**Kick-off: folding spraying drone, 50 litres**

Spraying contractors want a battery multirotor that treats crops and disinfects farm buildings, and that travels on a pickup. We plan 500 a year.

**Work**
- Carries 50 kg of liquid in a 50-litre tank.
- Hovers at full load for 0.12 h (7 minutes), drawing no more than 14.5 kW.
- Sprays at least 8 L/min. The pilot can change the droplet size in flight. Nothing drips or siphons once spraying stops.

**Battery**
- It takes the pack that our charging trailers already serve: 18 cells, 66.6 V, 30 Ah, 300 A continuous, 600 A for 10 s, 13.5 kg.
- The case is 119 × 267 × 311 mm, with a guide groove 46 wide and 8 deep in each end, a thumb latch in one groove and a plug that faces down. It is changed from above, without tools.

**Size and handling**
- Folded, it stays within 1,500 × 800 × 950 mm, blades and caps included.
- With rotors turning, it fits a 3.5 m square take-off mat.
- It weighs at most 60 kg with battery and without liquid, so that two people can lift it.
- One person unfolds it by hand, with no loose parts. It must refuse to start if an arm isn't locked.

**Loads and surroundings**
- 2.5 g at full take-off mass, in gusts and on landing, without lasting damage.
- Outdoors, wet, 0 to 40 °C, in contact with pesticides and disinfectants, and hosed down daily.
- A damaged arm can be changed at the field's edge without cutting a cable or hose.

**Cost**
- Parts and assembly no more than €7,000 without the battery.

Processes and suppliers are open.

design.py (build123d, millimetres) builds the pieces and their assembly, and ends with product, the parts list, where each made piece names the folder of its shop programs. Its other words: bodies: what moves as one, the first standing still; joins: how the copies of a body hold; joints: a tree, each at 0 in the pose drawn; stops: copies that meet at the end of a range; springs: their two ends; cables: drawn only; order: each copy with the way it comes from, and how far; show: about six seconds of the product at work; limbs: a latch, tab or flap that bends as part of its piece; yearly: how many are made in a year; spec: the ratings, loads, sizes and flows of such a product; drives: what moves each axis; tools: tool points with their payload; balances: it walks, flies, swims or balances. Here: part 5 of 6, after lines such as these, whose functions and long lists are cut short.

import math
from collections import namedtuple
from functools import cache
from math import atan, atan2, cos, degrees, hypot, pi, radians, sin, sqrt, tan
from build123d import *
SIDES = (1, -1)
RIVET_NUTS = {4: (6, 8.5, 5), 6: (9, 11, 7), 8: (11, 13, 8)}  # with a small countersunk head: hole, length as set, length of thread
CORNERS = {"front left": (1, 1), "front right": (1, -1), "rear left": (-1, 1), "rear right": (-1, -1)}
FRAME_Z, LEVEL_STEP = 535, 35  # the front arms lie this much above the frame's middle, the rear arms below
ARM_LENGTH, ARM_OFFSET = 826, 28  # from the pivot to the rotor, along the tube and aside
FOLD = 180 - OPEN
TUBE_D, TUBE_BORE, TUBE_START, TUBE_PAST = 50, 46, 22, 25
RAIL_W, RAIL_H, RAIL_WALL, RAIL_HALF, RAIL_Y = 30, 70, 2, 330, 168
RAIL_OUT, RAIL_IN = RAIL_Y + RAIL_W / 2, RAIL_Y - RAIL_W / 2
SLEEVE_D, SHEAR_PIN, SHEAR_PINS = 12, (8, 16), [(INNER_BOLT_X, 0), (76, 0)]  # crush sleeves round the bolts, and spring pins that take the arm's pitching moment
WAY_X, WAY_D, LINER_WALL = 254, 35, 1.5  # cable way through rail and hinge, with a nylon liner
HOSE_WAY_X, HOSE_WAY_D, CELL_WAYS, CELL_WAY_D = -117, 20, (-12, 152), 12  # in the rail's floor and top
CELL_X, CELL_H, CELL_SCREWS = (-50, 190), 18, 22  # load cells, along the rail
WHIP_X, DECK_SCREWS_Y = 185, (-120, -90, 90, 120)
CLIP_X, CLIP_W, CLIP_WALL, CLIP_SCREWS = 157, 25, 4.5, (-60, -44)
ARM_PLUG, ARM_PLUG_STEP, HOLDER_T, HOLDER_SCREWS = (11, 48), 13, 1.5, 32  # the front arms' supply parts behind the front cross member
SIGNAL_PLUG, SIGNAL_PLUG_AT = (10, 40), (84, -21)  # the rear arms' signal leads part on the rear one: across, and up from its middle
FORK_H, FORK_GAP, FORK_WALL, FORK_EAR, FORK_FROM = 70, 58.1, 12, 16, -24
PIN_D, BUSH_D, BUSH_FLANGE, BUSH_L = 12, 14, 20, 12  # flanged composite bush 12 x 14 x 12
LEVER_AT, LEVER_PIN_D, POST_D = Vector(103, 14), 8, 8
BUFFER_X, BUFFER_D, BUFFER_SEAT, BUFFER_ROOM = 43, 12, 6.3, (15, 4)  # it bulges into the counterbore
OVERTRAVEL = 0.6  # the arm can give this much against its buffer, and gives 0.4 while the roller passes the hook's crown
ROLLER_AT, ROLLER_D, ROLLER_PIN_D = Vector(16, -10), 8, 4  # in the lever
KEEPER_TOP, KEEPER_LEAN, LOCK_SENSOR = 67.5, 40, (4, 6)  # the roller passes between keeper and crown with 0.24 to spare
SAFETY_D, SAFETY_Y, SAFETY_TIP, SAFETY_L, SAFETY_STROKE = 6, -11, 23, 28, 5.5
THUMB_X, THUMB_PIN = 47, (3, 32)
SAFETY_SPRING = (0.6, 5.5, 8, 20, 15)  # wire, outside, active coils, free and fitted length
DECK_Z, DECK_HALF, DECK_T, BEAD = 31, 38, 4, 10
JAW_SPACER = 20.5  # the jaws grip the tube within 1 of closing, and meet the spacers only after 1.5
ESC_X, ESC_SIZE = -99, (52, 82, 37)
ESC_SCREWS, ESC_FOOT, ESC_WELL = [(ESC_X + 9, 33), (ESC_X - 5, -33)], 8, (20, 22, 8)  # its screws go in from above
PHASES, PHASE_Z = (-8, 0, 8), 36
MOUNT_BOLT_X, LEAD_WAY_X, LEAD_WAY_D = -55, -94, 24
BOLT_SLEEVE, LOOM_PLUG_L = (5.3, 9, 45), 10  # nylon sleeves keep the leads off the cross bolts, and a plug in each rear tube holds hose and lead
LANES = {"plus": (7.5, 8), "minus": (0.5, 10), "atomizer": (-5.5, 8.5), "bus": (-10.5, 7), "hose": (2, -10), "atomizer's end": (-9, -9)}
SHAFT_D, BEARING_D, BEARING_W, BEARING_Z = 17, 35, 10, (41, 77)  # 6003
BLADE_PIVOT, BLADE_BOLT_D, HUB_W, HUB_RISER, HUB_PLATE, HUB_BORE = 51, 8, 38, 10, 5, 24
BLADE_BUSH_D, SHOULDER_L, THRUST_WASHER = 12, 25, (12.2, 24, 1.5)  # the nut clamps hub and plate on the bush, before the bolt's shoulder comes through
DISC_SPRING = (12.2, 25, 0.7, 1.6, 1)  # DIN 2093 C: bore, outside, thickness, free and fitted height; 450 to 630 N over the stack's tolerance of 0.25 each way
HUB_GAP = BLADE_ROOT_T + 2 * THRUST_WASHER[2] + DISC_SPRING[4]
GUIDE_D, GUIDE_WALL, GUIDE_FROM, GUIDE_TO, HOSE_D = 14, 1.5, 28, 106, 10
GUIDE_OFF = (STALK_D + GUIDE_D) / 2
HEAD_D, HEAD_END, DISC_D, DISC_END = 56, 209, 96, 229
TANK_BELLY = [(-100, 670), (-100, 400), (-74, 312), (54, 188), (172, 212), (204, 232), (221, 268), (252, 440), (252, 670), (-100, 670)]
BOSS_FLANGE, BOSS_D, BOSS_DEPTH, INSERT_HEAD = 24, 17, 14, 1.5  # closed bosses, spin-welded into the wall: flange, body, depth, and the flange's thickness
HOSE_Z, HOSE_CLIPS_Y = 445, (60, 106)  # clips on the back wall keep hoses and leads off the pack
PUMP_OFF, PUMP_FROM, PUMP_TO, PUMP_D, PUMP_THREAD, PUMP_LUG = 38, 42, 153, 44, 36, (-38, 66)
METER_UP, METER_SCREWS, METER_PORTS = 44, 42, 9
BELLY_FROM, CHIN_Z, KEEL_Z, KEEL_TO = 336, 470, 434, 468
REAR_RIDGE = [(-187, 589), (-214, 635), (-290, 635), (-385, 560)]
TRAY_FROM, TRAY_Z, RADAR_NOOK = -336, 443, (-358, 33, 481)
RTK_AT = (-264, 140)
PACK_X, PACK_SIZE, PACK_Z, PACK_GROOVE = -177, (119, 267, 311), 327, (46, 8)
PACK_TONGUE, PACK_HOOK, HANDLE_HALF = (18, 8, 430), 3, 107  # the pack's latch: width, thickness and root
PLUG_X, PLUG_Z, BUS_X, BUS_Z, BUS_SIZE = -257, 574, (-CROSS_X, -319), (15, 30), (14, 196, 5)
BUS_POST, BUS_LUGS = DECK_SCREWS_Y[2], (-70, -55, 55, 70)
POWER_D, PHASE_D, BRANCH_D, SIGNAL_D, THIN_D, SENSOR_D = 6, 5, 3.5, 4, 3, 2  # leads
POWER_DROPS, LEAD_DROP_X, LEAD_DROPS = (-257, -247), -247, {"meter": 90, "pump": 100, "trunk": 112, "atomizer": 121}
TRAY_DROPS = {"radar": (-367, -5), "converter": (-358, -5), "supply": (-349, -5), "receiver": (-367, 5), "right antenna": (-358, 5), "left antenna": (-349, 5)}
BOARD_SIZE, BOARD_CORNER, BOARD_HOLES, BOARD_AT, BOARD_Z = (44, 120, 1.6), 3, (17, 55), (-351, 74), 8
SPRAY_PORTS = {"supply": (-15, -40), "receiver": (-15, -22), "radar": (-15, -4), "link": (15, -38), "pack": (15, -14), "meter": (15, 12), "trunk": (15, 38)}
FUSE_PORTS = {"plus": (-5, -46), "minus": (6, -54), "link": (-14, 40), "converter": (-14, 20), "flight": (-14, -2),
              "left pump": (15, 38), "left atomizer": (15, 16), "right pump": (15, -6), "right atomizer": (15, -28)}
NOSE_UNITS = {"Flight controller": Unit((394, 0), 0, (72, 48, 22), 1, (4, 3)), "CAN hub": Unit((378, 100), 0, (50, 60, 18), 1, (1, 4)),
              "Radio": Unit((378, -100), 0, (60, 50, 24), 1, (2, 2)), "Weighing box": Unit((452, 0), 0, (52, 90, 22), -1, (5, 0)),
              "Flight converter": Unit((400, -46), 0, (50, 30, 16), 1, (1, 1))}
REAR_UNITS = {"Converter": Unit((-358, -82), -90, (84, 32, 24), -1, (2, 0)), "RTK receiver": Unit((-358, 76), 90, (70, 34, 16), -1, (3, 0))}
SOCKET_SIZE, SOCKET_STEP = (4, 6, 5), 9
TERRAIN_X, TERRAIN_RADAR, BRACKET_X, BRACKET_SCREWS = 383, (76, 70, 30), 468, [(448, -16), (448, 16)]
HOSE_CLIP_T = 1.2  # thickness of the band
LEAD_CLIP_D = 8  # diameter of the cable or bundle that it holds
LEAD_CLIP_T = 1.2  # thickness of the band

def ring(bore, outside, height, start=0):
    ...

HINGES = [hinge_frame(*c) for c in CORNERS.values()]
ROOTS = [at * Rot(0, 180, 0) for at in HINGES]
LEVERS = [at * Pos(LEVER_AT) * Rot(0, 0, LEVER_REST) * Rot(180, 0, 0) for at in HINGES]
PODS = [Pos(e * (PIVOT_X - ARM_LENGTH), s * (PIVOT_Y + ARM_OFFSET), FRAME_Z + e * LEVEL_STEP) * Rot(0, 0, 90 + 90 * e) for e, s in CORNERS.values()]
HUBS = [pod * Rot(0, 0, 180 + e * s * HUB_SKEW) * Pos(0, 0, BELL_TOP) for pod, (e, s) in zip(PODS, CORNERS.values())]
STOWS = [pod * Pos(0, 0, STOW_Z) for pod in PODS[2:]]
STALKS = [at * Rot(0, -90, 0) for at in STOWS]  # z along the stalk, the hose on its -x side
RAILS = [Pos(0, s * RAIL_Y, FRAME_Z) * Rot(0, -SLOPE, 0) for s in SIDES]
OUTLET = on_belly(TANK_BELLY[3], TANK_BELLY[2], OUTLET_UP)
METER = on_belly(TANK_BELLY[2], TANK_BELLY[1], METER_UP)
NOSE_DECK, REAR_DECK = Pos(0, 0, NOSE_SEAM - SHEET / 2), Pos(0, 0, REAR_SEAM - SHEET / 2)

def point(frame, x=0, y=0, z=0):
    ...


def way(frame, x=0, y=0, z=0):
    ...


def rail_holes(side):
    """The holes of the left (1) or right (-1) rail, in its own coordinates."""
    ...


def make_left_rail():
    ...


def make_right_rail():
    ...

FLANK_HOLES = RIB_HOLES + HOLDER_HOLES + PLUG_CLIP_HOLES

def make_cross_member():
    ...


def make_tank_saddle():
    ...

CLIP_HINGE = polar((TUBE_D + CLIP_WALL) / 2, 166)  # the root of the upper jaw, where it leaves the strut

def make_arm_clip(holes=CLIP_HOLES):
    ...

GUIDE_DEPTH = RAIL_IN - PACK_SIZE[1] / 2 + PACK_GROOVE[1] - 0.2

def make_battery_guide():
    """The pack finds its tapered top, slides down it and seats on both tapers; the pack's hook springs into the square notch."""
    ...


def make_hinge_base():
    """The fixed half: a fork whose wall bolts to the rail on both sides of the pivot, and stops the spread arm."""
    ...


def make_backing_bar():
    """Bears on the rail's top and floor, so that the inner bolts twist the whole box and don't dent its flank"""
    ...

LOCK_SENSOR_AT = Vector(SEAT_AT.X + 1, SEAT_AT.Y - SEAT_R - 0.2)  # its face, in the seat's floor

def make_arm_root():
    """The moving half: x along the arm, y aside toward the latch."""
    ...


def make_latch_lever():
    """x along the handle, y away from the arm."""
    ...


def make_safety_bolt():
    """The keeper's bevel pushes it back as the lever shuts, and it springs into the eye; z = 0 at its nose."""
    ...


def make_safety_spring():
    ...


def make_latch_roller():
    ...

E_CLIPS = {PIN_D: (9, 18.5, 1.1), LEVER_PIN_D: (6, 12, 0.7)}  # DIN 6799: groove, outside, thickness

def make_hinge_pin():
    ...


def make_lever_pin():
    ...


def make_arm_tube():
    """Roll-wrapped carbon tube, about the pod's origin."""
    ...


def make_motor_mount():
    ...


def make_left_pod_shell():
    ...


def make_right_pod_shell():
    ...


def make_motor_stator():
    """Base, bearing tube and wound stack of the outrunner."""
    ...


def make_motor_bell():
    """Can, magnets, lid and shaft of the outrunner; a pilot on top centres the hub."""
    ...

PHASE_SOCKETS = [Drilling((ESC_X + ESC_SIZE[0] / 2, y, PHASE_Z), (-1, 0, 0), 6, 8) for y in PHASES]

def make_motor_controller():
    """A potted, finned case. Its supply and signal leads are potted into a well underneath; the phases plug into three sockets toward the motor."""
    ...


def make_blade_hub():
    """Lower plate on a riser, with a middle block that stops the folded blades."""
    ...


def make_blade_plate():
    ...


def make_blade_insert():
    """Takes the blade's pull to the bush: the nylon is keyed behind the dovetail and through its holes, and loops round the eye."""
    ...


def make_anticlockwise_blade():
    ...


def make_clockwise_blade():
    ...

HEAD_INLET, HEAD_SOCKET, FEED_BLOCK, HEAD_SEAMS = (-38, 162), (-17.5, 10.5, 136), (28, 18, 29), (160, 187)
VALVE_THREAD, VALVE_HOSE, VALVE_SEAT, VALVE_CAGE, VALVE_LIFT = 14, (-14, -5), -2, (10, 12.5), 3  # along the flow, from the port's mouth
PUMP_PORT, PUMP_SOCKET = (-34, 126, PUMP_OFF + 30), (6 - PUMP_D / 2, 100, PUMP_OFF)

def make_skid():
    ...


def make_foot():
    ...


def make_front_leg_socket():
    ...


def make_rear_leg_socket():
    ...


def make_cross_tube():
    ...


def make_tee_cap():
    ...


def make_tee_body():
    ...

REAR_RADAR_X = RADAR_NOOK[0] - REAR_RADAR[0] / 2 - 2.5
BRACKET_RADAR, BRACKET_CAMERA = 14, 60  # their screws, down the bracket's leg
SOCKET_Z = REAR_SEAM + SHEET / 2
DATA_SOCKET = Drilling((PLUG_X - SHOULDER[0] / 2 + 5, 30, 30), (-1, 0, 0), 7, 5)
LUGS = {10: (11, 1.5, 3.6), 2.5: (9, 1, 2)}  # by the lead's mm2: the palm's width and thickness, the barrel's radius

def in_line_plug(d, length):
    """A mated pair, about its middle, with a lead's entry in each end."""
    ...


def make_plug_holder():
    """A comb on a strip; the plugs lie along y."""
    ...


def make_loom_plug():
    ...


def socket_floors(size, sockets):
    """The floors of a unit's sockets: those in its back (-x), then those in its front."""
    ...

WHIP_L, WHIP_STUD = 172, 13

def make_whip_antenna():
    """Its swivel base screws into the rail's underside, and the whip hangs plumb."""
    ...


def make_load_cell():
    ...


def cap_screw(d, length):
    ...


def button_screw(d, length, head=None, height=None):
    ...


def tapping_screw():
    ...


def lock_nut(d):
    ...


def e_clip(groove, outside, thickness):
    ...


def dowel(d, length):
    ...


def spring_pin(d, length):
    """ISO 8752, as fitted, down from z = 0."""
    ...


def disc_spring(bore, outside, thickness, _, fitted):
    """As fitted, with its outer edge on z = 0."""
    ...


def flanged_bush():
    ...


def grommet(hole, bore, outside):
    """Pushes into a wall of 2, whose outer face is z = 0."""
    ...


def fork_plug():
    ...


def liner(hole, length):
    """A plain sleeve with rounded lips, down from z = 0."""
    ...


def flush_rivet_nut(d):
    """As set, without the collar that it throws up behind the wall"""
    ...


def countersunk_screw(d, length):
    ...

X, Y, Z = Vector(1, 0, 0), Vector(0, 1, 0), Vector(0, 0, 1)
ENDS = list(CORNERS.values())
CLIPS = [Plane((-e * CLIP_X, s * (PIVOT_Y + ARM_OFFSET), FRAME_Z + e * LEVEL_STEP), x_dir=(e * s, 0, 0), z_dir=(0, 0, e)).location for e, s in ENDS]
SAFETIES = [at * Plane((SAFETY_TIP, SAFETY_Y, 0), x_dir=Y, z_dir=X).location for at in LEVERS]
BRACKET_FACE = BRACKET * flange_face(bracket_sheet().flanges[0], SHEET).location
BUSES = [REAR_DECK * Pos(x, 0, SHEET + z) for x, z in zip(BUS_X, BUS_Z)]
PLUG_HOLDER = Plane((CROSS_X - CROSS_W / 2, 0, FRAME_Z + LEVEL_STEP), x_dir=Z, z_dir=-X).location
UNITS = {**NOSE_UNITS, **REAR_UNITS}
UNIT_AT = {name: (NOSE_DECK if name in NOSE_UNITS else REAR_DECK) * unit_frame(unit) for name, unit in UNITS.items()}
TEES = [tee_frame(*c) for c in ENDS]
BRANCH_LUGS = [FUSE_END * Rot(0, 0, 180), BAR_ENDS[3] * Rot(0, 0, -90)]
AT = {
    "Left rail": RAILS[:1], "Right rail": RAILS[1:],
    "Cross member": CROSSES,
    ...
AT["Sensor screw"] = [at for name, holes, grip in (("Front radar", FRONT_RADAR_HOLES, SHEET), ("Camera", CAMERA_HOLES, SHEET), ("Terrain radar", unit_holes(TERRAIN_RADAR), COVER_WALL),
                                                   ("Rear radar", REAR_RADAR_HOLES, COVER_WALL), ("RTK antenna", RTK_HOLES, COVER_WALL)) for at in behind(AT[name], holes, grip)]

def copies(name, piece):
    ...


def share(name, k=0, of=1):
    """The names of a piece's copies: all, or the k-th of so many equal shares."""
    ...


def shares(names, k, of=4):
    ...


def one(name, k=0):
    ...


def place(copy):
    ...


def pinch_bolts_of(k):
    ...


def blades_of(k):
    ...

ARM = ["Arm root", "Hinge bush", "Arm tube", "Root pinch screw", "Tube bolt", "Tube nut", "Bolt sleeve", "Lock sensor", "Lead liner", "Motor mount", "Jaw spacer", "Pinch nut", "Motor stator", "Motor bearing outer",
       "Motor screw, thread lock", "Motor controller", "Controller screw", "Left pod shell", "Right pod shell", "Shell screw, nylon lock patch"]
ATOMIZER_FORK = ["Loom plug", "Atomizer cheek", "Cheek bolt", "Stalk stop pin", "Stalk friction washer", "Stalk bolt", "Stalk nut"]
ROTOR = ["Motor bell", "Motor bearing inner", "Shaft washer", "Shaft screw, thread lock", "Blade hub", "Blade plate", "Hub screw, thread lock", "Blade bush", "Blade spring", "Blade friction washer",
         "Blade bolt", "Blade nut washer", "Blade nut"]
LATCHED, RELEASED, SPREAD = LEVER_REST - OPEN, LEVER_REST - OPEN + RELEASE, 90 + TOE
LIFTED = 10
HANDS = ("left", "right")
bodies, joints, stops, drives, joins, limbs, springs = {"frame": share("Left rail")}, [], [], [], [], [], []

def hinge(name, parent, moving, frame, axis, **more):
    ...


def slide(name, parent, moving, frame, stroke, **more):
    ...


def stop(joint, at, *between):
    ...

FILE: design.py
for k, (corner, (end, side)) in enumerate(CORNERS.items()):
    arm, latch, rotor = f"{corner} arm", f"{corner} latch", f"{corner} rotor"
    spread = {f"{row} {HANDS[side < 0]} {kind}": angle for row in ("rear", "front") for kind, angle in (("latch", RELEASED), ("clip", LIFTED), ("arm", FOLD))}
    hinge(latch, "frame", shares(["Latch lever", "Latch roller", "Roller pin", "Safety spring"], k), LEVERS[k], Z, range=[0, RELEASED], holds_by=[one("Lever wave washer", 2 * k), one("Latch lever", k)])
    stop(latch, 0, one("Latch lever", k), one("Arm root", k))
    stop(latch, RELEASED, one("Latch lever", k), one("Stop post", k))
    safety = f"{corner} safety"
    slide(safety, latch, shares(["Safety bolt", "Thumb pin"], k), SAFETIES[k], SAFETY_STROKE)
    for at in (0, SAFETY_STROKE):
        stop(safety, at, one("Thumb pin", k), one("Latch lever", k))
    springs.append({"copy": one("Safety spring", k), "from": [safety, tuple(point(SAFETIES[k], z=SAFETY_L))], "to": [latch, tuple(point(SAFETIES[k], z=SAFETY_L + SAFETY_SPRING[4]))]})
    hinge(arm, "frame", shares(ARM, k) + pinch_bolts_of(k) + (shares(ATOMIZER_FORK, k - 2, 2) if end < 0 else []), ROOTS[k], Z, range=[0, FOLD + OVERTRAVEL], after={latch: RELEASED, f"{corner} clip": LIFTED}, holds_by=[one("Arm clip", k), one("Arm tube", k)])
    limbs.append({"name": f"{corner} clip", "of": one("Arm clip", k), "box": [(-CLIP_W, -TUBE_D, CLIP_HINGE.Y), (CLIP_W, TUBE_D, TUBE_D)],
                  "at": tuple(point(CLIPS[k], 0, CLIP_HINGE.X, CLIP_HINGE.Y)), "axis": tuple(way(CLIPS[k], x=1)), "range": [0, LIFTED]})
    stop(arm, 0, one("Arm tube", k), one("Arm clip", k))
    stop(arm, FOLD + OVERTRAVEL, one("Arm root", k), one("Hinge base", k))
    hinge(rotor, arm, shares(ROTOR, k), HUBS[k], Z * -end * side, after={**spread, f"{corner} blade 1": SPREAD, f"{corner} blade 2": SPREAD})
    drives.append({"joint": rotor, "by": [one("Motor stator", k), one("Motor bell", k)], "rated": 16, "peak": 40, "speed": 2500 * 6})
    for n, (blade, turn) in enumerate(zip(blades_of(k), SIDES)):
        name = f"{corner} blade {n + 1}"
        insert = one("Blade insert", 2 * k + n)
        hinge(name, rotor, [blade, insert], place(blade), Z * turn, range=[0, 2 * SPREAD], after=spread, holds_by=[one("Blade friction washer", 4 * k + 2 * n), insert])
        stop(name, 0, blade, one("Blade hub", k))
        joins.append([blade, insert, "overmould"])
    joins += [[one("Arm tube", k), one(name, k), "clamp"] for name in ("Arm root", "Motor mount")]
    joins += [[copy, one(host, k), "press"] for name, host in (("Hinge bush", "Arm root"), ("Motor bearing outer", "Motor stator"), ("Motor bearing inner", "Motor bell")) for copy in share(name, k, 4)]
    joins += [[copy, one("Hinge base", k), "glue"] for copy in shares(["Fork plug", "Stop post", "Arm buffer", "Hinge liner"], k)]
    joins += [[one("Lock sensor", k), one("Arm root", k), "glue"], [one("Lead liner", k), one("Motor mount", k), "glue"], [one("Thumb pin", k), one("Safety bolt", k), "press"]]
    joins += [[copy, one(f"{HANDS[side < 0].title()} rail"), "glue"] for copy in share("Crush sleeve", k, 4)] + [[copy, one("Hinge base", k), "press"] for copy in share("Shear pin", k, 4)]
    joins += [[one("Roller pin", k), one("Latch lever", k), "glue"], *([one(f"{pin} clip", k), one(pin, k), "snap"] for pin in ("Hinge pin", "Lever pin"))]
    joins += [[one("Grommet", k), one(f"{HANDS[side < 0].title()} rail"), "snap"], [one("Cell grommet", k), one(f"{HANDS[k // 2].title()} rail"), "snap"]]
    joins += [[one("Foot", k), one("Skid", k // 2), "press"], [one("Arm plug", k), one("Plug holder"), "snap"]]
    joins += [[one(half, k), tube, "clamp"] for half in ("Tee body", "Tee cap") for tube in (one("Skid", int(side < 0)), one("Cross tube", int(end < 0)))]

for k, hand in enumerate(HANDS):
    stalk, disc, impeller = f"{hand} atomizer", f"{hand} disc", f"{hand} pump"
    hinge(stalk, f"rear {hand} arm", shares(["Atomizer stalk", "Hose guide", "Atomizer head", "Head screw, thread lock", "Drip valve"], k, 2), STOWS[k], -Y, range=[0, 90], holds_by=[one("Stalk friction washer", 2 * k), one("Atomizer stalk", k)])
    for n, at in enumerate((0, 90)):
        stop(stalk, at, one("Atomizer stalk", k), one("Stalk stop pin", 2 * k + n))
    slide(f"{hand} drip valve", stalk, [one("Valve poppet", k)], AT["Valve poppet"][k], VALVE_LIFT, holds_by="load")
    for at in (0, VALVE_LIFT):
        stop(f"{hand} drip valve", at, one("Valve poppet", k), one("Drip valve", k))
    hinge(disc, stalk, [one("Atomizer disc", k)], STALKS[k] * Pos(0, 0, HEAD_END), Z)
    hinge(impeller, "frame", share(f"{hand.title()} impeller"), AT[f"{hand.title()} impeller"][0] * Pos(0, 0, 95), Z)
    drives += [{"joint": disc, "by": [one("Atomizer head", k), one("Atomizer disc", k)], "rated": 0.12, "peak": 0.18, "speed": 16000 * 6},
               {"joint": impeller, "by": [one(f"{hand.title()} pump"), one(f"{hand.title()} impeller")], "rated": 0.1, "peak": 0.13, "speed": 9000 * 6}]
    joins += [[pin, one("Atomizer cheek", 2 * k + 1), "glue"] for pin in share("Stalk stop pin", k, 2)]
    joins += [[one("Hose guide", k), one("Atomizer stalk", k), "weld"], [one("Filler neck", k), one("Tank"), "weld"], [one("Cap vent", k), one("Tank cap", k), "snap"]]
    joins += [[one("Strainer", k), one("Filler neck", k), "rests"], [one("Hose grommet", k), one(f"{hand.title()} rail"), "snap"]]
    joins += [[one("Loom plug", k), one("Arm tube", k + 2), "press"], [one("Signal plug", k), one("Hose clip", k + 4), "clamp"]]
joins += [[one("Tank outlet"), one("Tank"), "weld"], [one("Socket foam"), one("Battery socket"), "glue"], [one("Battery latch"), one("Battery guide"), "snap"]]
joins += [[boss, one("Tank"), "weld"] for boss in share("Tank boss") + share("Saddle boss")] + [[one("Bay gasket"), one("Rear deck"), "glue"]]
hinge("pack latch", "frame", share("Battery latch"), Pos(PACK_X, RAIL_IN - GUIDE_DEPTH - PACK_TONGUE[1] / 2, PACK_TONGUE[2]), X, range=[0, 2], flexes=one("Battery latch"))
RAIL_NUTS = 2 * sum(h.d == RIVET_NUTS[4][0] for h in rail_holes(1))
rail_nuts, cross_nuts, flank_nuts = share("Rivet nut")[:RAIL_NUTS], share("Rivet nut")[RAIL_NUTS:-len(FLANK_HOLES)], share("Rivet nut")[-len(FLANK_HOLES):]
for nuts, hosts, kind in (*((nuts, ("Left rail-1", "Right rail-1"), "crimp") for nuts in (rail_nuts, share("Antenna rivet nut"), share("Leg rivet nut"))),
                          (cross_nuts, share("Cross member"), "crimp"), (flank_nuts[:-2], ("Cross member-1",), "crimp"), (flank_nuts[-2:], ("Cross member-2",), "crimp"), (share("Rib nut"), ("Nose deck-1",), "press"),
                          (share("Tab nut"), ("Nose deck-1", "Rear deck-1"), "press"), (share("Clinch nut"), ("Rear deck-1", "Sensor bracket-1"), "press"), (share("Board standoff"), ("Rear deck-1",), "press")):
    joins += [[nut, hosts[n * len(hosts) // len(nuts)], kind] for n, nut in enumerate(nuts)]


# ---- Order of assembly
def put(names, travel=30, local=Z):
    """Steps that bring these copies in, each along a direction in its own coordinates."""
    steps = {}
    for copy in share(names) if isinstance(names, str) else names:
        steps.setdefault(tuple(round(v, 5) + 0 for v in way(place(copy), *local)), []).append(copy)
    return [{"put": group, "from": direction, "travel": travel} for direction, group in steps.items()]


def first(*names):
    return [{"put": list(names)}]


def together(names, frame, travel, local=Z):
    return [{"put": names, "from": tuple(way(frame, *local)), "travel": travel}]


def built_aside(name, steps, direction, travel):
    return [{"group": name, "steps": steps}, {"put": [f"@{name}"], "from": tuple(direction), "travel": travel}]


def rail_steps(k):
    fittings = [one("Hose grommet", k), one("Antenna rivet nut", k), *shares(["Cell grommet", "Leg rivet nut"], k, 2), *rail_nuts[k * RAIL_NUTS // 2:(k + 1) * RAIL_NUTS // 2]]
    steps = first(one(f"{HANDS[k].title()} rail")) + put(fittings, 15)
    for corner in (k, k + 2):
        steps += put([one("Grommet", corner)], 10) + put(share("Crush sleeve", corner, 4), 35, -Z)
    return built_aside(f"{HANDS[k]} rail", steps, Y * SIDES[k], 40)


def motor_steps(k):
    outer, inner = share("Motor bearing outer", k, 4), share("Motor bearing inner", k, 4)
    steps = first(one("Motor stator", k)) + put([outer[0], inner[0]], 25, -Z) + put([outer[1], inner[1]], 20) + put([one("Motor bell", k)], 60)
    return built_aside(f"motor {k + 1}", steps + put([one("Shaft washer", k)], 15) + put([one("Shaft screw, thread lock", k)], 25), Z, 30)


def atomizer_steps(k):
    cheeks = share("Atomizer cheek", k, 2)
    head = first(*shares(["Atomizer head", "Atomizer disc"], k, 2)) + put(shares(["Drip valve", "Valve poppet"], k, 2), 20, -Z)
    stalk = first(one("Atomizer stalk", k)) + put([one("Hose guide", k)], 20, -X) + built_aside(f"head {k + 1}", head, way(STALKS[k], z=1), 35) + put(share("Head screw, thread lock", k, 2), 20)
    steps = first(cheeks[1]) + put(share("Stalk stop pin", k, 2), 15) + together([one("Stalk friction washer", 2 * k + 1)], STOWS[k], 45, Y) + built_aside(f"stalk {k + 1}", stalk, way(STOWS[k], y=1), 60)
    steps += put([one("Stalk friction washer", 2 * k)], 15) + together(cheeks[:1], STOWS[k], 15, Y) + put([one("Stalk bolt", k)], 55) + put([one("Stalk nut", k)], 15)
    return built_aside(f"atomizer {k + 1}", steps, -Z, 30)


def arm_steps(k):
    def mine(name, travel, local=Z):
        return put(share(name, k, 4), travel, local)

    outboard = way(HINGES[k], y=1)
    pod = first(one("Motor mount", k)) + motor_steps(k) + mine("Motor screw, thread lock", 75)
    root = first(one("Arm root", k)) + mine("Hinge bush", 15)
    inner, outer = share("Bolt sleeve", k, 4)
    steps = first(one("Arm tube", k)) + together([inner], PODS[k], 30, -X) + together([outer], PODS[k], 90, X) + built_aside(f"root {k + 1}", root, way(ROOTS[k], x=-1), 90) + built_aside(f"pod {k + 1}", pod, way(PODS[k], x=1), 160)
    steps += mine("Tube bolt", 75) + mine("Tube nut", 20) + mine("Root pinch screw", 30) + mine("Lock sensor", 30) + mine("Lead liner", 15) + together(share("Jaw spacer", k, 4), PODS[k], 20, -Z)
    steps += (together([one("Loom plug", k - 2)], PODS[k], 90, X) + atomizer_steps(k - 2) + put(share("Cheek bolt", k - 2, 2), 60) if k > 1 else []) + put(pinch_bolts_of(k), 60) + mine("Pinch nut", 25)
    steps += mine("Left pod shell", 80, Y) + mine("Right pod shell", 80, -Y) + mine("Shell screw, nylon lock patch", 45) + mine("Motor controller", 30) + mine("Controller screw", 50)
    lever = first(one("Latch lever", k)) + mine("Safety spring", 85, -Z) + mine("Safety bolt", 70, -Z) + mine("Thumb pin", 40) + mine("Latch roller", 25, -Y) + mine("Roller pin", 45)
    return (built_aside(f"arm {k + 1}", steps, outboard, 110) + mine("Hinge pin", 85) + mine("Hinge pin clip", 20, -X) + built_aside(f"lever {k + 1}", lever, outboard, 50)
            + together(share("Lever wave washer", k, 4), HINGES[k], 30, Y) + mine("Lever pin", 85) + mine("Lever pin clip", 15, -X))


def rotor_steps(k):
    washers = share("Blade friction washer", k, 4)
    steps = first(one("Blade hub", k)) + put(share("Blade bush", k, 4), 20) + put(share("Blade spring", k, 4), 25) + together(washers[::2], HUBS[k], 25)
    for blade, insert in list(zip(blades_of(k), share("Blade insert", k, 4)))[::-ENDS[k][0] * ENDS[k][1]]:
        steps += built_aside(blade, first(insert) + put([blade], 20), Z, 45)  # moulded over it
    steps += put(washers[1::2], 15) + put([one("Blade plate", k)], 15) + put(share("Blade bolt", k, 4), 45) + put(share("Blade nut washer", k, 4), 15) + put(share("Blade nut", k, 4), 20)
    return built_aside(f"rotor {k + 1}", steps, Z, 40) + put(share("Hub screw, thread lock", k, 4), 55)


def skid_steps(k):
    return built_aside(f"skid {k + 1}", first(one("Skid", k)) + [{"put": share("Foot", k, 2), "along": one("Skid", k)}], -Z, 45)


def brace_steps(k):
    left, right = 2 * k, 2 * k + 1
    return (put([one("Tee body", left)], 25, -Z) + put([one("Tee cap", right)], 25) + together([one("Cross tube", k)], TEES[left], 30)
            + put([one("Tee cap", left)], 25) + put([one("Tee body", right)], 25, -Z))


def deck_steps(deck, nuts, units, screws):
    return first(one(deck)) + nuts + [step for name in units for step in put(name, 30)] + put(screws, 15)


unit_screws_of, sensor_screws = share("Unit screw, thread lock"), share("Sensor screw")
rear_deck = deck_steps("Rear deck", put(share("Tab nut", 1, 2) + share("Clinch nut", 0, 2), 5) + put("Board standoff", 15, -Z) + put("Bay gasket", 25), REAR_UNITS, unit_screws_of[10:]) + put(share("Battery socket") + share("Socket blade") + share("Data pin")) + put("Socket foam", 50)
rear_deck += put("Battery socket screw", 20) + put("Spray board") + put("Fuse board") + put("Board screw", 15)
nose_deck = deck_steps("Nose deck", put(share("Tab nut", 0, 2) + share("Rib nut"), 5), NOSE_UNITS, unit_screws_of[:10]) + together(share("Deck rib"), NOSE_DECK, 20) + put(share("Rib screw, thread lock")[:4], 15)
bracket = first(one("Sensor bracket")) + put(share("Clinch nut", 1, 2), 5) + put("Front radar") + put("Camera") + put(sensor_screws[:4], 15)
belly = first(one("Belly")) + built_aside("sensors", bracket, -Z, 50) + put("Bracket screw", 20) + put("Terrain radar") + put(sensor_screws[4:6], 20)
tank = first(one("Tank")) + [step for name in ("Tank", "Saddle") for step in put(share(f"{name} boss") + share(f"{name} insert"), 20)] + put("Filler neck", 15) + put("Tank outlet", 20) + put("Flow meter", 20) + put(share("Insert screw", 0, 2), 20)
tank += put(share("Hose clip")[:4], 20) + put("Lead clip", 20) + put(share("Hose clip screw, nylon lock patch")[:4], 20)
pumps = (first(one("Filter tee")) + put("Tee O-ring", 15, -Z) + put("Pump gasket", 10)
         + together(share("Left pump") + share("Left impeller"), OUTLET, 20, -Y) + together(share("Right pump") + share("Right impeller"), OUTLET, 20, Y))
# The frame's leads are laid in the rails before these are bolted on. Each arm gets its controller, leads and hose on the bench: they are drawn through the tube, wound to their loop, and their ends
# made up. These ends pass the hinge one by one, and are plugged or screwed on before the covers close; an arm comes off the same way, and nothing is cut.
order = (first(*share("Cross member")) + put(cross_nuts + flank_nuts, 15) + rail_steps(0) + rail_steps(1) + put("Hinge base", 30, Y) + put("Frame bolt", 110) + put("Backing bar", 15, -Y) + put("Inner frame bolt", 105) + put("Shear pin", 25)
         + put("Stop post", 80) + put("Arm buffer", 15) + put("Hinge liner", 20) + put("Fork plug", 15)
         + put("Front leg socket", 30, -Z) + put("Rear leg socket", 30, -Z) + put("Socket screw", 25) + skid_steps(0) + skid_steps(1) + put("Leg bolt", 50) + put("Leg nut", 15)
         + brace_steps(0) + brace_steps(1) + put("Tee screw", 20)
         + put("Load cell") + put("Cell screw", 25) + put("Tank saddle", 15) + put("Saddle screw", 20) + put("Whip antenna", 15, -Z) + put("Arm clip", 20, Y) + put("Clip screw", 18) + put("Battery guide", 20, -Y) + put("Guide screw, thread lock", 45)
         + put("Plug holder", 15) + put("Holder screw, nylon lock patch", 15) + together(share("Arm plug"), PLUG_HOLDER, 12)
         + [step for k in (0, 1) for step in built_aside(f"signal plug {k + 1}", first(one("Signal plug", k)) + put([one("Hose clip", k + 4)], 30, Y), X, 20)] + put(share("Hose clip screw, nylon lock patch")[4:], 15)
         + built_aside("nose deck", nose_deck, X, 240) + put(share("Deck screw, thread lock")[:4], 15) + put(share("Rib screw, thread lock")[4:], 15)
         + built_aside("rear deck", rear_deck, Z, 60) + put(share("Deck screw, thread lock")[4:], 15) + put("Low insulator", 15) + put("High insulator", 15) + put("Fuse post", 15)
         + [step for k in (0, 1) for name in ("Bus bar", "Terminal screw", "Cable lug", "Lug screw") for step in put(share(name, k, 2), 20)] + put("Branch fuse", 15) + put("Branch lug", 15) + put("Insulator screw", 20)
         + built_aside("tank", tank, Z, 560) + put("Rear tank screw, thread lock", 20) + put("Front tank screw, thread lock", 25) + built_aside("pumps", pumps, way(OUTLET, z=1), 25) + put(share("Insert screw", 1, 2), 20)
         + built_aside("belly", belly, -Z, 50) + [step for k in (2, 3, 0, 1) for step in arm_steps(k)] + put("Nose cover", 170)
         + built_aside("rear cover", first(one("Rear cover")) + put("RTK antenna", 20) + put(sensor_screws[8:], 20), Z, 120)
         + built_aside("rear tray", first(one("Rear tray")) + put("Rear radar", 70) + put(sensor_screws[6:8], 20), -Z, 50) + put("Cover screw", 12)
         + [step for k in (2, 3, 0, 1) for step in rotor_steps(k)]
         + put("Strainer", 80) + put("Cap O-ring", 10) + put("Tank cap", 40) + put("Cap vent", 15) + put(share("Battery") + share("Battery receptacle") + share("Battery latch"), 330))


# ---- Cables and hoses
BEND = 3.4  # diameters of radius
cables = []


def rounded(corners, radius):
    """Points and directions along a line through the corners, with an arc at each."""
    legs = [b - a for a, b in zip(corners, corners[1:])]
    ways = [leg.normalized() for leg in legs]
    halves = [0, *(tan(radians(a.get_angle(b)) / 2) for a, b in zip(ways, ways[1:])), 0]
    rows = [(corners[0], ways[0])]
    for i in range(1, len(legs)):
        r = min(radius, *(legs[j].length / max(halves[j] + halves[j + 1], 1e-9) for j in (i - 1, i)))
        middle = [(corners[i] + (ways[i] - ways[i - 1]).normalized() * r * (hypot(1, halves[i]) - 1), (ways[i - 1] + ways[i]).normalized())] if halves[i] > 0.3 else []
        rows += [(corners[i] - ways[i - 1] * r * halves[i], ways[i - 1]), *middle, (corners[i] + ways[i] * r * halves[i], ways[i])]
    rows.append((corners[-1], ways[-1]))
    return [row for row, after in zip(rows, rows[1:]) if (after[0] - row[0]).length > 1] + rows[-1:]


def lay(d, corners, *beyond, on="frame", finish="black rubber"):
    """A cable on one body, and on the (body, corners) beyond it; between two bodies it hangs in a loop."""
    through = [[body, *(tuple(round(v, 3) + 0 for v in vector) for vector in row)] for body, points in ((on, corners), *beyond) for row in rounded([Vector(p) for p in points], BEND * d)]
    cables.append({"d": d, "finish": finish, "through": through})


def in_hinge(k, *spots):
    """Points (along, outboard, up) from an arm's pivot."""
    return [point(HINGES[k], x, y) + Z * z for x, y, z in spots]


def in_rail(side, *spots):
    return [point(RAILS[side < 0], x, side * y, z) for x, y, z in spots]


def beside(side, *spots):
    return [Vector(x, side * y, z) for x, y, z in spots]


def plug(name, end, n, lead=16):
    """From the floor of a unit's socket, straight out."""
    floor = socket_floors(UNITS[name].size, UNITS[name].sockets)[end > 0][n]
    return [point(UNIT_AT[name], *floor), point(UNIT_AT[name], *(floor + X * end * (lead + SOCKET_SIZE[0])))]


def port(board, name, rise):
    """From a socket on a board, straight up."""
    at = point(AT[board][0], *(SPRAY_PORTS if board == "Spray board" else FUSE_PORTS)[name], BOARD_SIZE[2])
    return [at, at + Z * rise]


def lug(bar, y, x):
    """From a lug's barrel, straight forward to x."""
    at = point(BUSES[bar], 19, y, BUS_SIZE[2] + LUGS[10][2])
    return [at, Vector(x, y, at.Z)]


# The corners of each lead at a hinge (along, outboard, up), from the frame's inside out to the arm or into the rail
FRONT_RUNS = {
    "plus": [(35, -135, -3), (35.5, -104, -3), (24.5, -78, 1), (24.5, -37.5, 1), (35.5, -14, -2)],
    "minus": [(35.5, -135, -11), (34, -104, -11), (24, -78, -6), (24, -55, -6), (23, -24, -9)],
    "bus": [(28, -154, 8.5), (32.5, -103, 8), (23, -78, 8), (22, -55, 8), (22, -24, 10.5)],
    "plus feed": [(28, -135, -3), (28.5, -108, -3), (18, -82, -2), (17, -49.5, -2), (-35, -50, 1)],
    "minus feed": [(28.5, -135, -11), (27.5, -108, -11), (18, -82, -9), (15, -47, -8.5), (-35, -54, -5)],
    "rear bus": [(28, -147.5, 14), (27, -105, 14), (17, -78, 6), (16, -46.5, 16), (-36, -44.5, -2.5)],
    "trunk": [(28.5, -142.5, 17.5), (27.5, -109.5, 19), (13.5, -84.5, 14.5), (11, -51, 4.5), (-35, -63, -6)],
    "whip": [(35, -129, 5), (27, -104, 4), (11, -80, -1), (10, -58, -2), (-25, -56, -9)],
    "rear cell": [(35, -120.5, 21), (28, -101, 8), (12, -80, 2), (8.5, -58, 3), (-35, -58, 9)],
    "front cell": [(34, -112.5, 22), (22, -92, 14), (8, -80, 5.5), (11.5, -60, 5.5), (-35, -62, 8)],
}
REAR_RUNS = {
    "plus": [(28, -110, 0.5), (27, -60, 1.5), (30, -21, -0.5)],
    "minus": [(18.5, -128, 0.5), (20.5, -34.5, 1), (28.5, -20, 15.5)],
    "atomizer": [(14, -72, 1.5), (11.5, -57, 1), (19.5, -24.5, 9)],
    "bus": [(33, -104, -20.5), (24, -78, -7), (25.5, -55, -3.5), (21.5, 2, -3.5)],
    "plus feed": [(24, -111, 9.5), (20, -51, 9), (-35, -51, 6)],
    "minus feed": [(16.5, -127.5, 8.5), (15.5, -57, 8), (-35, -57, 5)],
    "rear bus": [(33, -173, 7.5), (32, -100, 8), (25.5, -75, 6), (25.5, -46, 8), (-35, -45.5, 7)],
    "trunk": [(9.5, -85, -1), (10.5, -57.5, 2), (-35, -62.5, 2.5)],
    "pump": [(13, -95.5, -4), (16.5, -61.5, -3), (-35, -60, -3.5)],
    "meter": [(14, -100, -9), (15.5, -61, -8), (-35, -59.5, -9)],
    "hose": [(-35, -53, -4.5), (12, -54.5, -6), (25, -11.5, -12)],
}
# The corners in a rail (along, outboard, up), from the rear forward
RAIL_RUNS = {
    "plus feed": [(-140, 3.5, 7), (140, 3.5, 11)],
    "minus feed": [(-140, -3.5, 7), (140, -3, 4)],
    "rear bus": [(-157, 9, 1.5), (157, 9, -1.5)],
    "trunk": [(-177, -9, 2.5), (140, -9, 0)],
    "pump": [(-161, -8, -18.5), (-119.5, -3.5, -20), (-122.5, -1.5, -46)],
    "meter": [(-165, -2, -27), (-119.5, 2, -18), (-121, 2.5, -50)],
    "hose": [(-172.5, 1, -9), (-110, -1, 14.5)],
    "rear cell": [(-12, 0, 24), (140, -4, 13)],
    "front cell": [(152, 0, 22), (185, -8, 20)],
    "whip": [(185, 0, -6)],
}
# Where a lead from the bay's floor turns toward its hinge, up from the hinge's middle
TURNS = {"plus": 0.5, "minus": -0.5, "plus feed": 6, "minus feed": 6.5, "atomizer": 5.5, "trunk": 3, "pump": -2, "meter": -9}
LOOP, LOOP_TURNS = (-130, -660), 4
HOSE_DROP = [(44, LANES["hose"][1]), (44, -70), (38, -81)]  # its corners in the pod: 215 of hose lie free between loom plug and hose guide
WELL_FLOOR, WELL_AT, WELL_LANES = DECK_Z + ESC_WELL[2], -ARM_LENGTH - LEAD_WAY_X, {"plus": 6.5, "minus": 0, "bus": -5.5}


def through_arm(k, lane):
    """Between fork and root an arm's leads run in one braided sleeve. In the tube they are wound to a loose helix, held at its far end, which swells from
    22 to 32 across as the spreading arm pushes 63 of them in."""
    (aside, up), (start, end), steps = LANES[lane], LOOP, 8 * LOOP_TURNS
    helix = [(start + (end - start) * n / steps, Vector(aside, up).rotate(Axis.Z, 45 * n)) for n in range(steps + 1)]
    return in_hinge(k, (4 - aside / 2, ARM_OFFSET + aside, up), *((x, ARM_OFFSET + at.X, at.Y) for x, at in helix))


def to_controller(k, lane):
    y = ARM_OFFSET + WELL_LANES[lane]
    return through_arm(k, lane) + in_hinge(k, (WELL_AT, y, 7), (WELL_AT, y, WELL_FLOOR))


def plug_end(name, n, side, lead):
    """From one end of an in-line plug, straight out."""
    half = {"Arm plug": ARM_PLUG, "Signal plug": SIGNAL_PLUG}[name][1] / 2
    return [AT[name][n].position + Y * side * along for along in (half - 4, half + lead)]


for k, corner in enumerate(CORNERS):
    for y in PHASES:
        lay(PHASE_D, [point(PODS[k], x, y, PHASE_Z) for x in (ESC_X + ESC_SIZE[0] / 2 - PHASE_SOCKETS[0].depth, -sqrt(44 ** 2 - y * y))], on=f"{corner} arm")
    x, beyond, wall = -LOCK_SENSOR_AT.X, WELL_AT - 7, ARM_OFFSET + 20
    lay(SENSOR_D, in_hinge(k, (x, LOCK_SENSOR_AT.Y - LOCK_SENSOR[1], 0), (x, wall - 4, 0), (LOOP[0], wall, 0), (LOOP[1], wall, 0), (beyond, ARM_OFFSET + 4, 0), (beyond, ARM_OFFSET + 4, WELL_FLOOR)), on=f"{corner} arm")

for n, (hand, s) in enumerate(zip(HANDS, SIDES)):
    front, rear = n, n + 2
    front_arm, rear_arm, stalk = f"front {hand} arm", f"rear {hand} arm", f"{hand} atomizer"

    def from_floor(lead, x, y):
        """From under the bay's floor through the rear grommet."""
        return beside(s, (x, y, FRAME_Z - LEVEL_STEP + TURNS[lead])) + in_hinge(rear, *REAR_RUNS[lead])

    def from_boards(lead, top):
        """Over the bus bars, and down through the floor."""
        y = LEAD_DROPS[lead]
        return beside(s, (-300, y, top), (LEAD_DROP_X, y, top)) + from_floor(lead, LEAD_DROP_X, y)

    def along_rail(lead):
        return in_rail(s, *RAIL_RUNS[lead])

    def into_nose(lead, top):
        """In through the front grommet, along the cross member's back, and up to its top."""
        corners = in_hinge(front, *FRONT_RUNS[lead])[::-1]
        return corners + [Vector(corners[-1].X, corners[-1].Y, top)]

    def down_to(name, m, x, top):
        """Down into a socket in the back of a unit on the nose deck."""
        floor = plug(name, -1, m)[0]
        return [Vector(x, floor.Y, top), Vector(x, floor.Y, floor.Z), floor]

    def through_clips(up):
        """Down from the rail, and inward along the tank's back."""
        at = point(AT["Lead clip"][2 * n], z=LEAD_CLIP_D / 2 + LEAD_CLIP_T)
        return beside(s, *((at.X, y, at.Z + up) for y in (RAIL_Y - up, HOSE_CLIPS_Y[0] - 22 - up)))

    # The rear arms' leads end in lugs on the bus bars. The front feeds run through the rail and on to the middle, where each plugs to the arm of the other side.
    for bar, (lane, finish) in enumerate((("plus", "red rubber"), ("minus", "black rubber"))):
        x, feed, (near, far) = POWER_DROPS[bar], f"{lane} feed", BUS_LUGS[2:]
        lay(POWER_D, lug(bar, s * near, x) + from_floor(lane, x, near), (rear_arm, to_controller(rear, lane)), finish=finish)
        lay(POWER_D, lug(bar, s * far, x) + from_floor(feed, x, far) + along_rail(feed) + in_hinge(front, *FRONT_RUNS[feed])[::-1] + plug_end("Arm plug", 2 * bar + n, s, 14)[::-1], finish=finish)
        lay(POWER_D, plug_end("Arm plug", 2 * bar + 1 - n, s, 14) + in_hinge(front, *FRONT_RUNS[lane]), (front_arm, to_controller(front, lane)), finish=finish)

    # the flight controller's own bus to each motor controller, with the lock sensor's supply and signal
    lay(SIGNAL_D, (into_nose("bus", 604) + down_to("Flight controller", 2 - n, 335, 604))[::-1], (front_arm, to_controller(front, "bus")))
    lay(SIGNAL_D, plug_end("Signal plug", n, -s, 15) + in_hinge(rear, *REAR_RUNS["rear bus"]) + along_rail("rear bus") + into_nose("rear bus", 610) + down_to("Flight controller", 3 - 3 * n, 335, 610))
    lay(SIGNAL_D, plug_end("Signal plug", n, s, 0)[:1] + in_hinge(rear, *REAR_RUNS["bus"]), (rear_arm, to_controller(rear, "bus")))

    # through the left rail the trunk to the hub, through the right one the feed of the flight converter
    forward = from_boards("trunk", 588) + along_rail("trunk") + into_nose("trunk", 614)
    if s > 0:
        lay(SIGNAL_D, port("Spray board", "trunk", 42) + forward + down_to("CAN hub", 0, 332, 614))
    else:
        lay(SIGNAL_D, port("Fuse board", "flight", 20) + [(-342, -92, 584)] + forward + down_to("Flight converter", 0, 332, 614))
        lay(SIGNAL_D, port("Spray board", "meter", 42) + [(-310, 60, 590)] + from_boards("meter", 595) + along_rail("meter") + through_clips(-2) + [point(METER, x, y, 10) for x, y in ((0, 54), (0, 36))])

    stow, (socket_x, socket_y, socket_z), (aside, up) = STALKS[n], HEAD_SOCKET, LANES["atomizer's end"]
    to_end = in_hinge(rear, *((x, ARM_OFFSET + aside, z) for x, z in ((WELL_AT + 15, up), (-ARM_LENGTH - 50, up), (-ARM_LENGTH - 50, -72))))
    lay(SIGNAL_D, port("Fuse board", f"{hand} atomizer", (44, 28)[n]) + from_boards("atomizer", 582), (rear_arm, through_arm(rear, "atomizer") + to_end),
        (stalk, [point(stow, socket_x, -socket_y * s, z) for z in (GUIDE_FROM - 4, socket_z)]))
    lay(SIGNAL_D, port("Fuse board", f"{hand} pump", (38, 28)[n]) + from_boards("pump", 577) + along_rail("pump") + through_clips(2)
        + [point(METER, x, -s * METER_SCREWS, z) for x, z in ((-10, 15), (52, 6))] + [point(OUTLET, x, -s * PUMP_SOCKET[1], PUMP_OFF) for x in (-44, PUMP_SOCKET[0])])

    barb = point(OUTLET, PUMP_PORT[0], -s * PUMP_PORT[1], PUMP_PORT[2])
    lay(HOSE_D, [barb, barb - way(OUTLET, x=1) * 34] + [point(METER, x, -s * METER_PORTS, 10) for x in (72, 41)], finish="white plastic")
    clipped = TANK_BELLY[1][0] - INSERT_HEAD - HOSE_CLIP_T - HOSE_D / 2
    up_the_tank = [point(METER, x, -s * METER_PORTS, 10) for x in (-35, -45)] + beside(s, (clipped, METER_PORTS, HOSE_Z))
    to_end = in_hinge(rear, *((-ARM_LENGTH - x, ARM_OFFSET + LANES["hose"][0], z) for x, z in HOSE_DROP))
    to_valve = [(-GUIDE_OFF, GUIDE_FROM - 4), (-GUIDE_OFF, GUIDE_TO + 11), (HEAD_INLET[0], HEAD_INLET[1] + VALVE_HOSE[0] - 9), (HEAD_INLET[0], HEAD_INLET[1] + VALVE_HOSE[1])]
    lay(HOSE_D, up_the_tank + beside(s, (clipped, RAIL_Y, HOSE_Z)) + along_rail("hose")[::-1] + in_hinge(rear, *REAR_RUNS["hose"]), (rear_arm, through_arm(rear, "hose") + to_end),
        (stalk, [point(stow, x, 0, z) for x, z in to_valve]), finish="white plastic")

    # load cells and antennas
    for m, (lead, x, hole, toward) in enumerate(zip(("rear cell", "front cell"), CELL_X, CELL_WAYS, SIDES)):
        lay(THIN_D, in_rail(s, *((at, 0, RAIL_H / 2 + 11) for at in (x + 15 * toward, hole))) + along_rail(lead) + into_nose(lead, 624)
            + beside(s, (345 + 8 * m, 53, 624), (345 + 8 * m, 53, 527)) + plug("Weighing box", -1, 2 - s * (1 + m))[::-1])
    lay(THIN_D, in_rail(s, (WHIP_X, 0, WHIP_STUD - RAIL_H / 2)) + along_rail("whip") + into_nose("whip", 619) + down_to("Radio", 1 - n, 332, 619))
    x, y = TRAY_DROPS[f"{hand} antenna"]
    floor = plug("RTK receiver", -1, 2 - n)[0]
    lay(SIGNAL_D, beside(s, (*RTK_AT, REAR_RIDGE[1][1]), (*RTK_AT, 608), (-310, 60, 606), (-330 - 2 * n, 10, 594 - 2 * n)) + [Vector(x, y, 566), Vector(x, y, floor.Z), floor])

# short leads on the decks
for at, name, lead, finish in zip(BRANCH_LUGS, ("plus", "minus"), ([], [38]), ("red rubber", "black rubber")):
    start, pad = [point(at, x, 0, LUGS[2.5][2]) for x in (19, *lead)], port("Fuse board", name, 0)[0]
    lay(BRANCH_D, start + [Vector(pad.X, pad.Y, start[0].Z), pad], finish=finish)
data = Vector(DATA_SOCKET.at) + Z * SOCKET_Z
lay(THIN_D, [data, data - X * 22, (-305, 40, 571)] + port("Spray board", "pack", 31)[::-1])
lay(SIGNAL_D, port("Spray board", "link", 32) + [(-364, 0, 573)] + port("Fuse board", "link", 30)[::-1])
for lead, start, floor in (("converter", port("Fuse board", "converter", 20) + [(-357, -36, 561)], plug("Converter", -1, 1)[0]), ("supply", port("Spray board", "supply", 16), plug("Converter", -1, 0)[0]),
                           ("receiver", port("Spray board", "receiver", 24), plug("RTK receiver", -1, 0)[0])):
    lay(SIGNAL_D, start + [Vector(*TRAY_DROPS[lead], z) for z in (start[1].Z, floor.Z)] + [floor])
lay(SIGNAL_D, port("Spray board", "radar", 24) + [(-360, 44, 569), *((*TRAY_DROPS["radar"], z) for z in (567, 515)), *((REAR_RADAR_X, 0, RADAR_NOOK[2] + up) for up in (12, 0))])
lay(SIGNAL_D, plug("Flight converter", 1, 0, 21) + plug("Flight controller", 1, 0, 16)[::-1])
lay(SIGNAL_D, plug("Radio", 1, 1, 50) + plug("Flight controller", 1, 1, 28)[::-1])
lay(SIGNAL_D, plug("CAN hub", 1, 0, 14) + [(452, 44, 554)] + plug("Flight controller", 1, 2, 22)[::-1])
lay(SIGNAL_D, plug("CAN hub", 1, 1, 20) + [(423, 90, 508), (380, 20, 508), (380, 0, 526.8)] + plug("Weighing box", -1, 2)[:1])
lay(SIGNAL_D, plug("CAN hub", 1, 2, 30) + [(433, 100, 480), (TERRAIN_X, 0, 470), (TERRAIN_X, 0, KEEL_Z)])
lay(SIGNAL_D, plug("CAN hub", 1, 3, 38) + [(441, 94, 504), (484, 0, 496), (484, 0, 463)])
lay(SIGNAL_D, plug("Radio", 1, 0, 30) + [(438, -96, 490), (434, 42, 470), (434, 42, 410), (440, 0, 368), point(BRACKET_FACE, 0, BRACKET_CAMERA)])

# Supply rails, and what hangs on them:
# 66.6 V (75.6 full): from the pack's protection board and power switch, 220 A in hover, 300 A lasting and 600 A for 10 s, through the blade socket to two bus bars.
#   Four motor controllers, 55 A each in hover and 145 A at peak (580 A in all, for seconds): a red and a black 10 mm2 lead through each hinge, three phase leads
#   to each motor. A motor's 3 kW are at its shaft, which gives 2.75 kW in hover at full load.
#   Fuse board, 13 A, by two 2.5 mm2 leads behind a 20 A fuse on the plus bar. On four-core leads (0.5 mm2, supply and speed pulse) it feeds two pumps (3.15 A fuses) and
#   two atomizers (8 A), and on two-core leads the two converters (2 A each). The spray board holds each pump to the 5 L/min that its atomizer takes.
# Flight 12 V: from the flight converter, 1.7 A in use, to the flight controller, which feeds the radio and, by that, the camera, and by a 0.2 A fuse the four lock sensors (10 mA each).
#   A five-core lead goes to each arm: the first CAN bus and its ground for the motor controller, which feeds its own logic from the pack, and 12 V and lock for the sensor.
# Accessory 12 V: from the 10 A converter, 1.2 A in use, to the spray board (3 A fuse), which sends the speed pulses over the link and counts the flow meter's.
#   Each by a fuse of its own, with the second CAN bus: RTK receiver, rear radar, flow meter, and through the left rail the CAN hub. On the hub: weighing box
#   (four load cells), front radar, terrain radar, and the flight controller's bus (no supply). The pack reports charge, cells and heat on this bus by its data pins.
# Lock sensors: each sees the latch's roller in its seat, and is read at a switch input of the flight controller. An open lock or a broken lead blocks arming; in flight it only warns.
# Stop: there is no button on the aircraft. The handset's stop command and loss of the first bus cut the controllers, and the pack's switch cuts all.
# Rotors: the motor controllers cap them at 2,500 rpm. If one stops, the flight controller cuts the other three. It keeps the aircraft inside a boundary, whose distance from people is still to be set.


def every(kind, value, corners=CORNERS):
    return {f"{corner} {kind}": value for corner in corners}


def blades_out(corners):
    return {**every("blade 1", SPREAD, corners), **every("blade 2", SPREAD, corners)}


def unfold(hand):
    """The rear blades are spread first, because the front motor swings over the rear arm's tube."""
    front, rear = both = [f"front {hand}", f"rear {hand}"]
    return [{"move": {**every("latch", RELEASED, both), **every("clip", LIFTED, both)}, "seconds": 0.3},
            {"move": {f"{rear} arm": 90}, "seconds": 0.4},
            {"move": {**blades_out([rear]), f"{hand} atomizer": 90}, "seconds": 0.4},
            {"move": {f"{rear} arm": FOLD + OVERTRAVEL}, "seconds": 0.2},
            {"move": {f"{front} arm": FOLD + OVERTRAVEL}, "seconds": 0.6}]


# One side is unfolded after the other, which keeps the weight well between the feet.
SHOW = [*unfold("right"), *unfold("left"),
        {"move": {**every("latch", LATCHED + 10), **every("safety", SAFETY_STROKE), **every("clip", 0)}, "seconds": 0.2},
        {"move": {**every("latch", LATCHED), **every("arm", FOLD)}, "seconds": 0.2},
        {"move": {**every("safety", 0), **blades_out(list(CORNERS)[:2])}, "seconds": 0.5},
        {"move": {**every("rotor", 1440), **every("disc", 2880, HANDS), **every("pump", 2160, HANDS), **every("drip valve", VALVE_LIFT, HANDS)}, "seconds": 2.5, "steady": True}]

if __name__ == "__main__":
    assembly = Compound(children=[
        *copies("Left rail", make_left_rail()),  # Left rail
        *copies("Right rail", make_right_rail()),  # Right rail
        *copies("Cross member", make_cross_member()),  # Cross member
        *copies("Rivet nut", flush_rivet_nut(4)),  # Rivet nut
        *copies("Antenna rivet nut", flush_rivet_nut(8)),  # Antenna rivet nut
        *copies("Leg rivet nut", flush_rivet_nut(6)),  # Leg rivet nut
        *copies("Crush sleeve", ring(6.4, SLEEVE_D, RAIL_W - RAIL_WALL)),  # Crush sleeve
        *copies("Grommet", grommet(WAY_D, 28, 42)),  # Grommet
        *copies("Hose grommet", grommet(HOSE_WAY_D, 15, 25)),  # Hose grommet
        *copies("Cell grommet", grommet(CELL_WAY_D, 8, 16)),  # Cell grommet
        *copies("Hinge base", make_hinge_base()),  # Hinge base
        *copies("Frame bolt", cap_screw(6, 55)),  # Frame bolt
        *copies("Inner frame bolt", cap_screw(6, 50)),  # Inner frame bolt
        *copies("Backing bar", make_backing_bar()),  # Backing bar
        *copies("Shear pin", spring_pin(*SHEAR_PIN)),  # Shear pin
        *copies("Hinge liner", liner(WAY_D, 16)),  # Hinge liner
        *copies("Stop post", dowel(POST_D, FORK_H)),  # Stop post
        *copies("Arm buffer", dowel(BUFFER_D - 0.1, 7.5)),  # Arm buffer
        *copies("Fork plug", fork_plug()),  # Fork plug
        *copies("Arm clip", make_arm_clip()),  # Arm clip
        *copies("Clip screw", button_screw(4, 12)),  # Clip screw
        *copies("Battery guide", make_battery_guide()),  # Battery guide
        *copies("Guide screw, thread lock", cap_screw(4, 16)),  # Guide screw, thread lock
        *copies("Load cell", make_load_cell()),  # Load cell
        *copies("Cell screw", button_screw(4, 16)),  # Cell screw
        *copies("Tank saddle", make_tank_saddle()),  # Tank saddle
        *copies("Saddle screw", countersunk_screw(4, 10)),  # Saddle screw
        *copies("Whip antenna", make_whip_antenna()),  # Whip antenna
        *copies("Front leg socket", make_front_leg_socket()),  # Front leg socket
        *copies("Rear leg socket", make_rear_leg_socket()),  # Rear leg socket
        *copies("Socket screw", cap_screw(6, 20)),  # Socket screw
        *copies("Skid", make_skid()),  # Skid
        *copies("Foot", make_foot()),  # Foot
        *copies("Leg bolt", button_screw(4, 40)),  # Leg bolt
        *copies("Leg nut", lock_nut(4)),  # Leg nut
        *copies("Cross tube", make_cross_tube()),  # Cross tube
        *copies("Tee body", make_tee_body()),  # Tee body
        *copies("Tee cap", make_tee_cap()),  # Tee cap
        *copies("Tee screw", tapping_screw()),  # Tee screw
        *copies("Arm root", make_arm_root()),  # Arm root
        *copies("Hinge bush", flanged_bush()),  # Hinge bush
        *copies("Arm tube", make_arm_tube()),  # Arm tube
        *copies("Root pinch screw", cap_screw(5, 16)),  # Root pinch screw
        *copies("Lock sensor", dowel(*LOCK_SENSOR)),  # Lock sensor
        *copies("Lead liner", liner(LEAD_WAY_D, 12)),  # Lead liner
        *copies("Tube bolt", cap_screw(5, 65)),  # Tube bolt
        *copies("Tube nut", lock_nut(5)),  # Tube nut
        *copies("Bolt sleeve", ring(*BOLT_SLEEVE)),  # Bolt sleeve
        *copies("Loom plug", make_loom_plug()),  # Loom plug
        *copies("Plug holder", make_plug_holder()),  # Plug holder
        *copies("Holder screw, nylon lock patch", button_screw(4, 10)),  # Holder screw, nylon lock patch
        *copies("Arm plug", in_line_plug(*ARM_PLUG)),  # Arm plug
        *copies("Signal plug", in_line_plug(*SIGNAL_PLUG)),  # Signal plug
        *copies("Hinge pin", make_hinge_pin()),  # Hinge pin
        *copies("Hinge pin clip", e_clip(*E_CLIPS[PIN_D])),  # Hinge pin clip
        *copies("Latch lever", make_latch_lever()),  # Latch lever
        *copies("Latch roller", make_latch_roller()),  # Latch roller
        *copies("Roller pin", dowel(ROLLER_PIN_D, 36)),  # Roller pin
        *copies("Safety bolt", make_safety_bolt()),  # Safety bolt
        *copies("Safety spring", make_safety_spring()),  # Safety spring
        *copies("Thumb pin", spring_pin(*THUMB_PIN)),  # Thumb pin
        *copies("Lever wave washer", ring(8.4, 16, 0.5)),  # Lever wave washer
        *copies("Lever pin", make_lever_pin()),  # Lever pin
        *copies("Lever pin clip", e_clip(*E_CLIPS[LEVER_PIN_D])),  # Lever pin clip
        *copies("Motor mount", make_motor_mount()),  # Motor mount
        *copies("Pinch bolt", button_screw(5, 40)),  # Pinch bolt
        *copies("Cheek bolt", button_screw(5, 45)),  # Cheek bolt
        *copies("Jaw spacer", ring(5.3, 10, JAW_SPACER)),  # Jaw spacer
        *copies("Pinch nut", lock_nut(5)),  # Pinch nut
        *copies("Motor stator", make_motor_stator()),  # Motor stator
        *copies("Motor bell", make_motor_bell()),  # Motor bell
        *copies("Motor bearing outer", ring(23.2, BEARING_D, BEARING_W)),  # Motor bearing outer
        *copies("Motor bearing inner", ring(SHAFT_D, 22.8, BEARING_W)),  # Motor bearing inner
        *copies("Shaft washer", ring(6.4, 22, 2)),  # Shaft washer
        *copies("Shaft screw, thread lock", button_screw(6, 12)),  # Shaft screw, thread lock
        *copies("Motor screw, thread lock", cap_screw(5, 20)),  # Motor screw, thread lock
        *copies("Motor controller", make_motor_controller()),  # Motor controller
        *copies("Controller screw", cap_screw(4, 16)),  # Controller screw
        *copies("Left pod shell", make_left_pod_shell()),  # Left pod shell
        *copies("Right pod shell", make_right_pod_shell()),  # Right pod shell
        *copies("Shell screw, nylon lock patch", button_screw(4, 10)),  # Shell screw, nylon lock patch
        *copies("Blade hub", make_blade_hub()),  # Blade hub
        *copies("Blade plate", make_blade_plate()),  # Blade plate
        *copies("Hub screw, thread lock", button_screw(5, 45)),  # Hub screw, thread lock
        *copies("Clockwise blade", make_clockwise_blade()),  # Clockwise blade
        *copies("Anticlockwise blade", make_anticlockwise_blade()),  # Anticlockwise blade
        *copies("Blade insert", make_blade_insert()),  # Blade insert
        *copies("Blade friction washer", ring(*THRUST_WASHER)),  # Blade friction washer
        *copies("Blade spring", disc_spring(*DISC_SPRING)),  # Blade spring
        *copies("Blade bush", ring(BLADE_BOLT_D + 0.1, BLADE_BUSH_D, HUB_GAP)),  # Blade bush
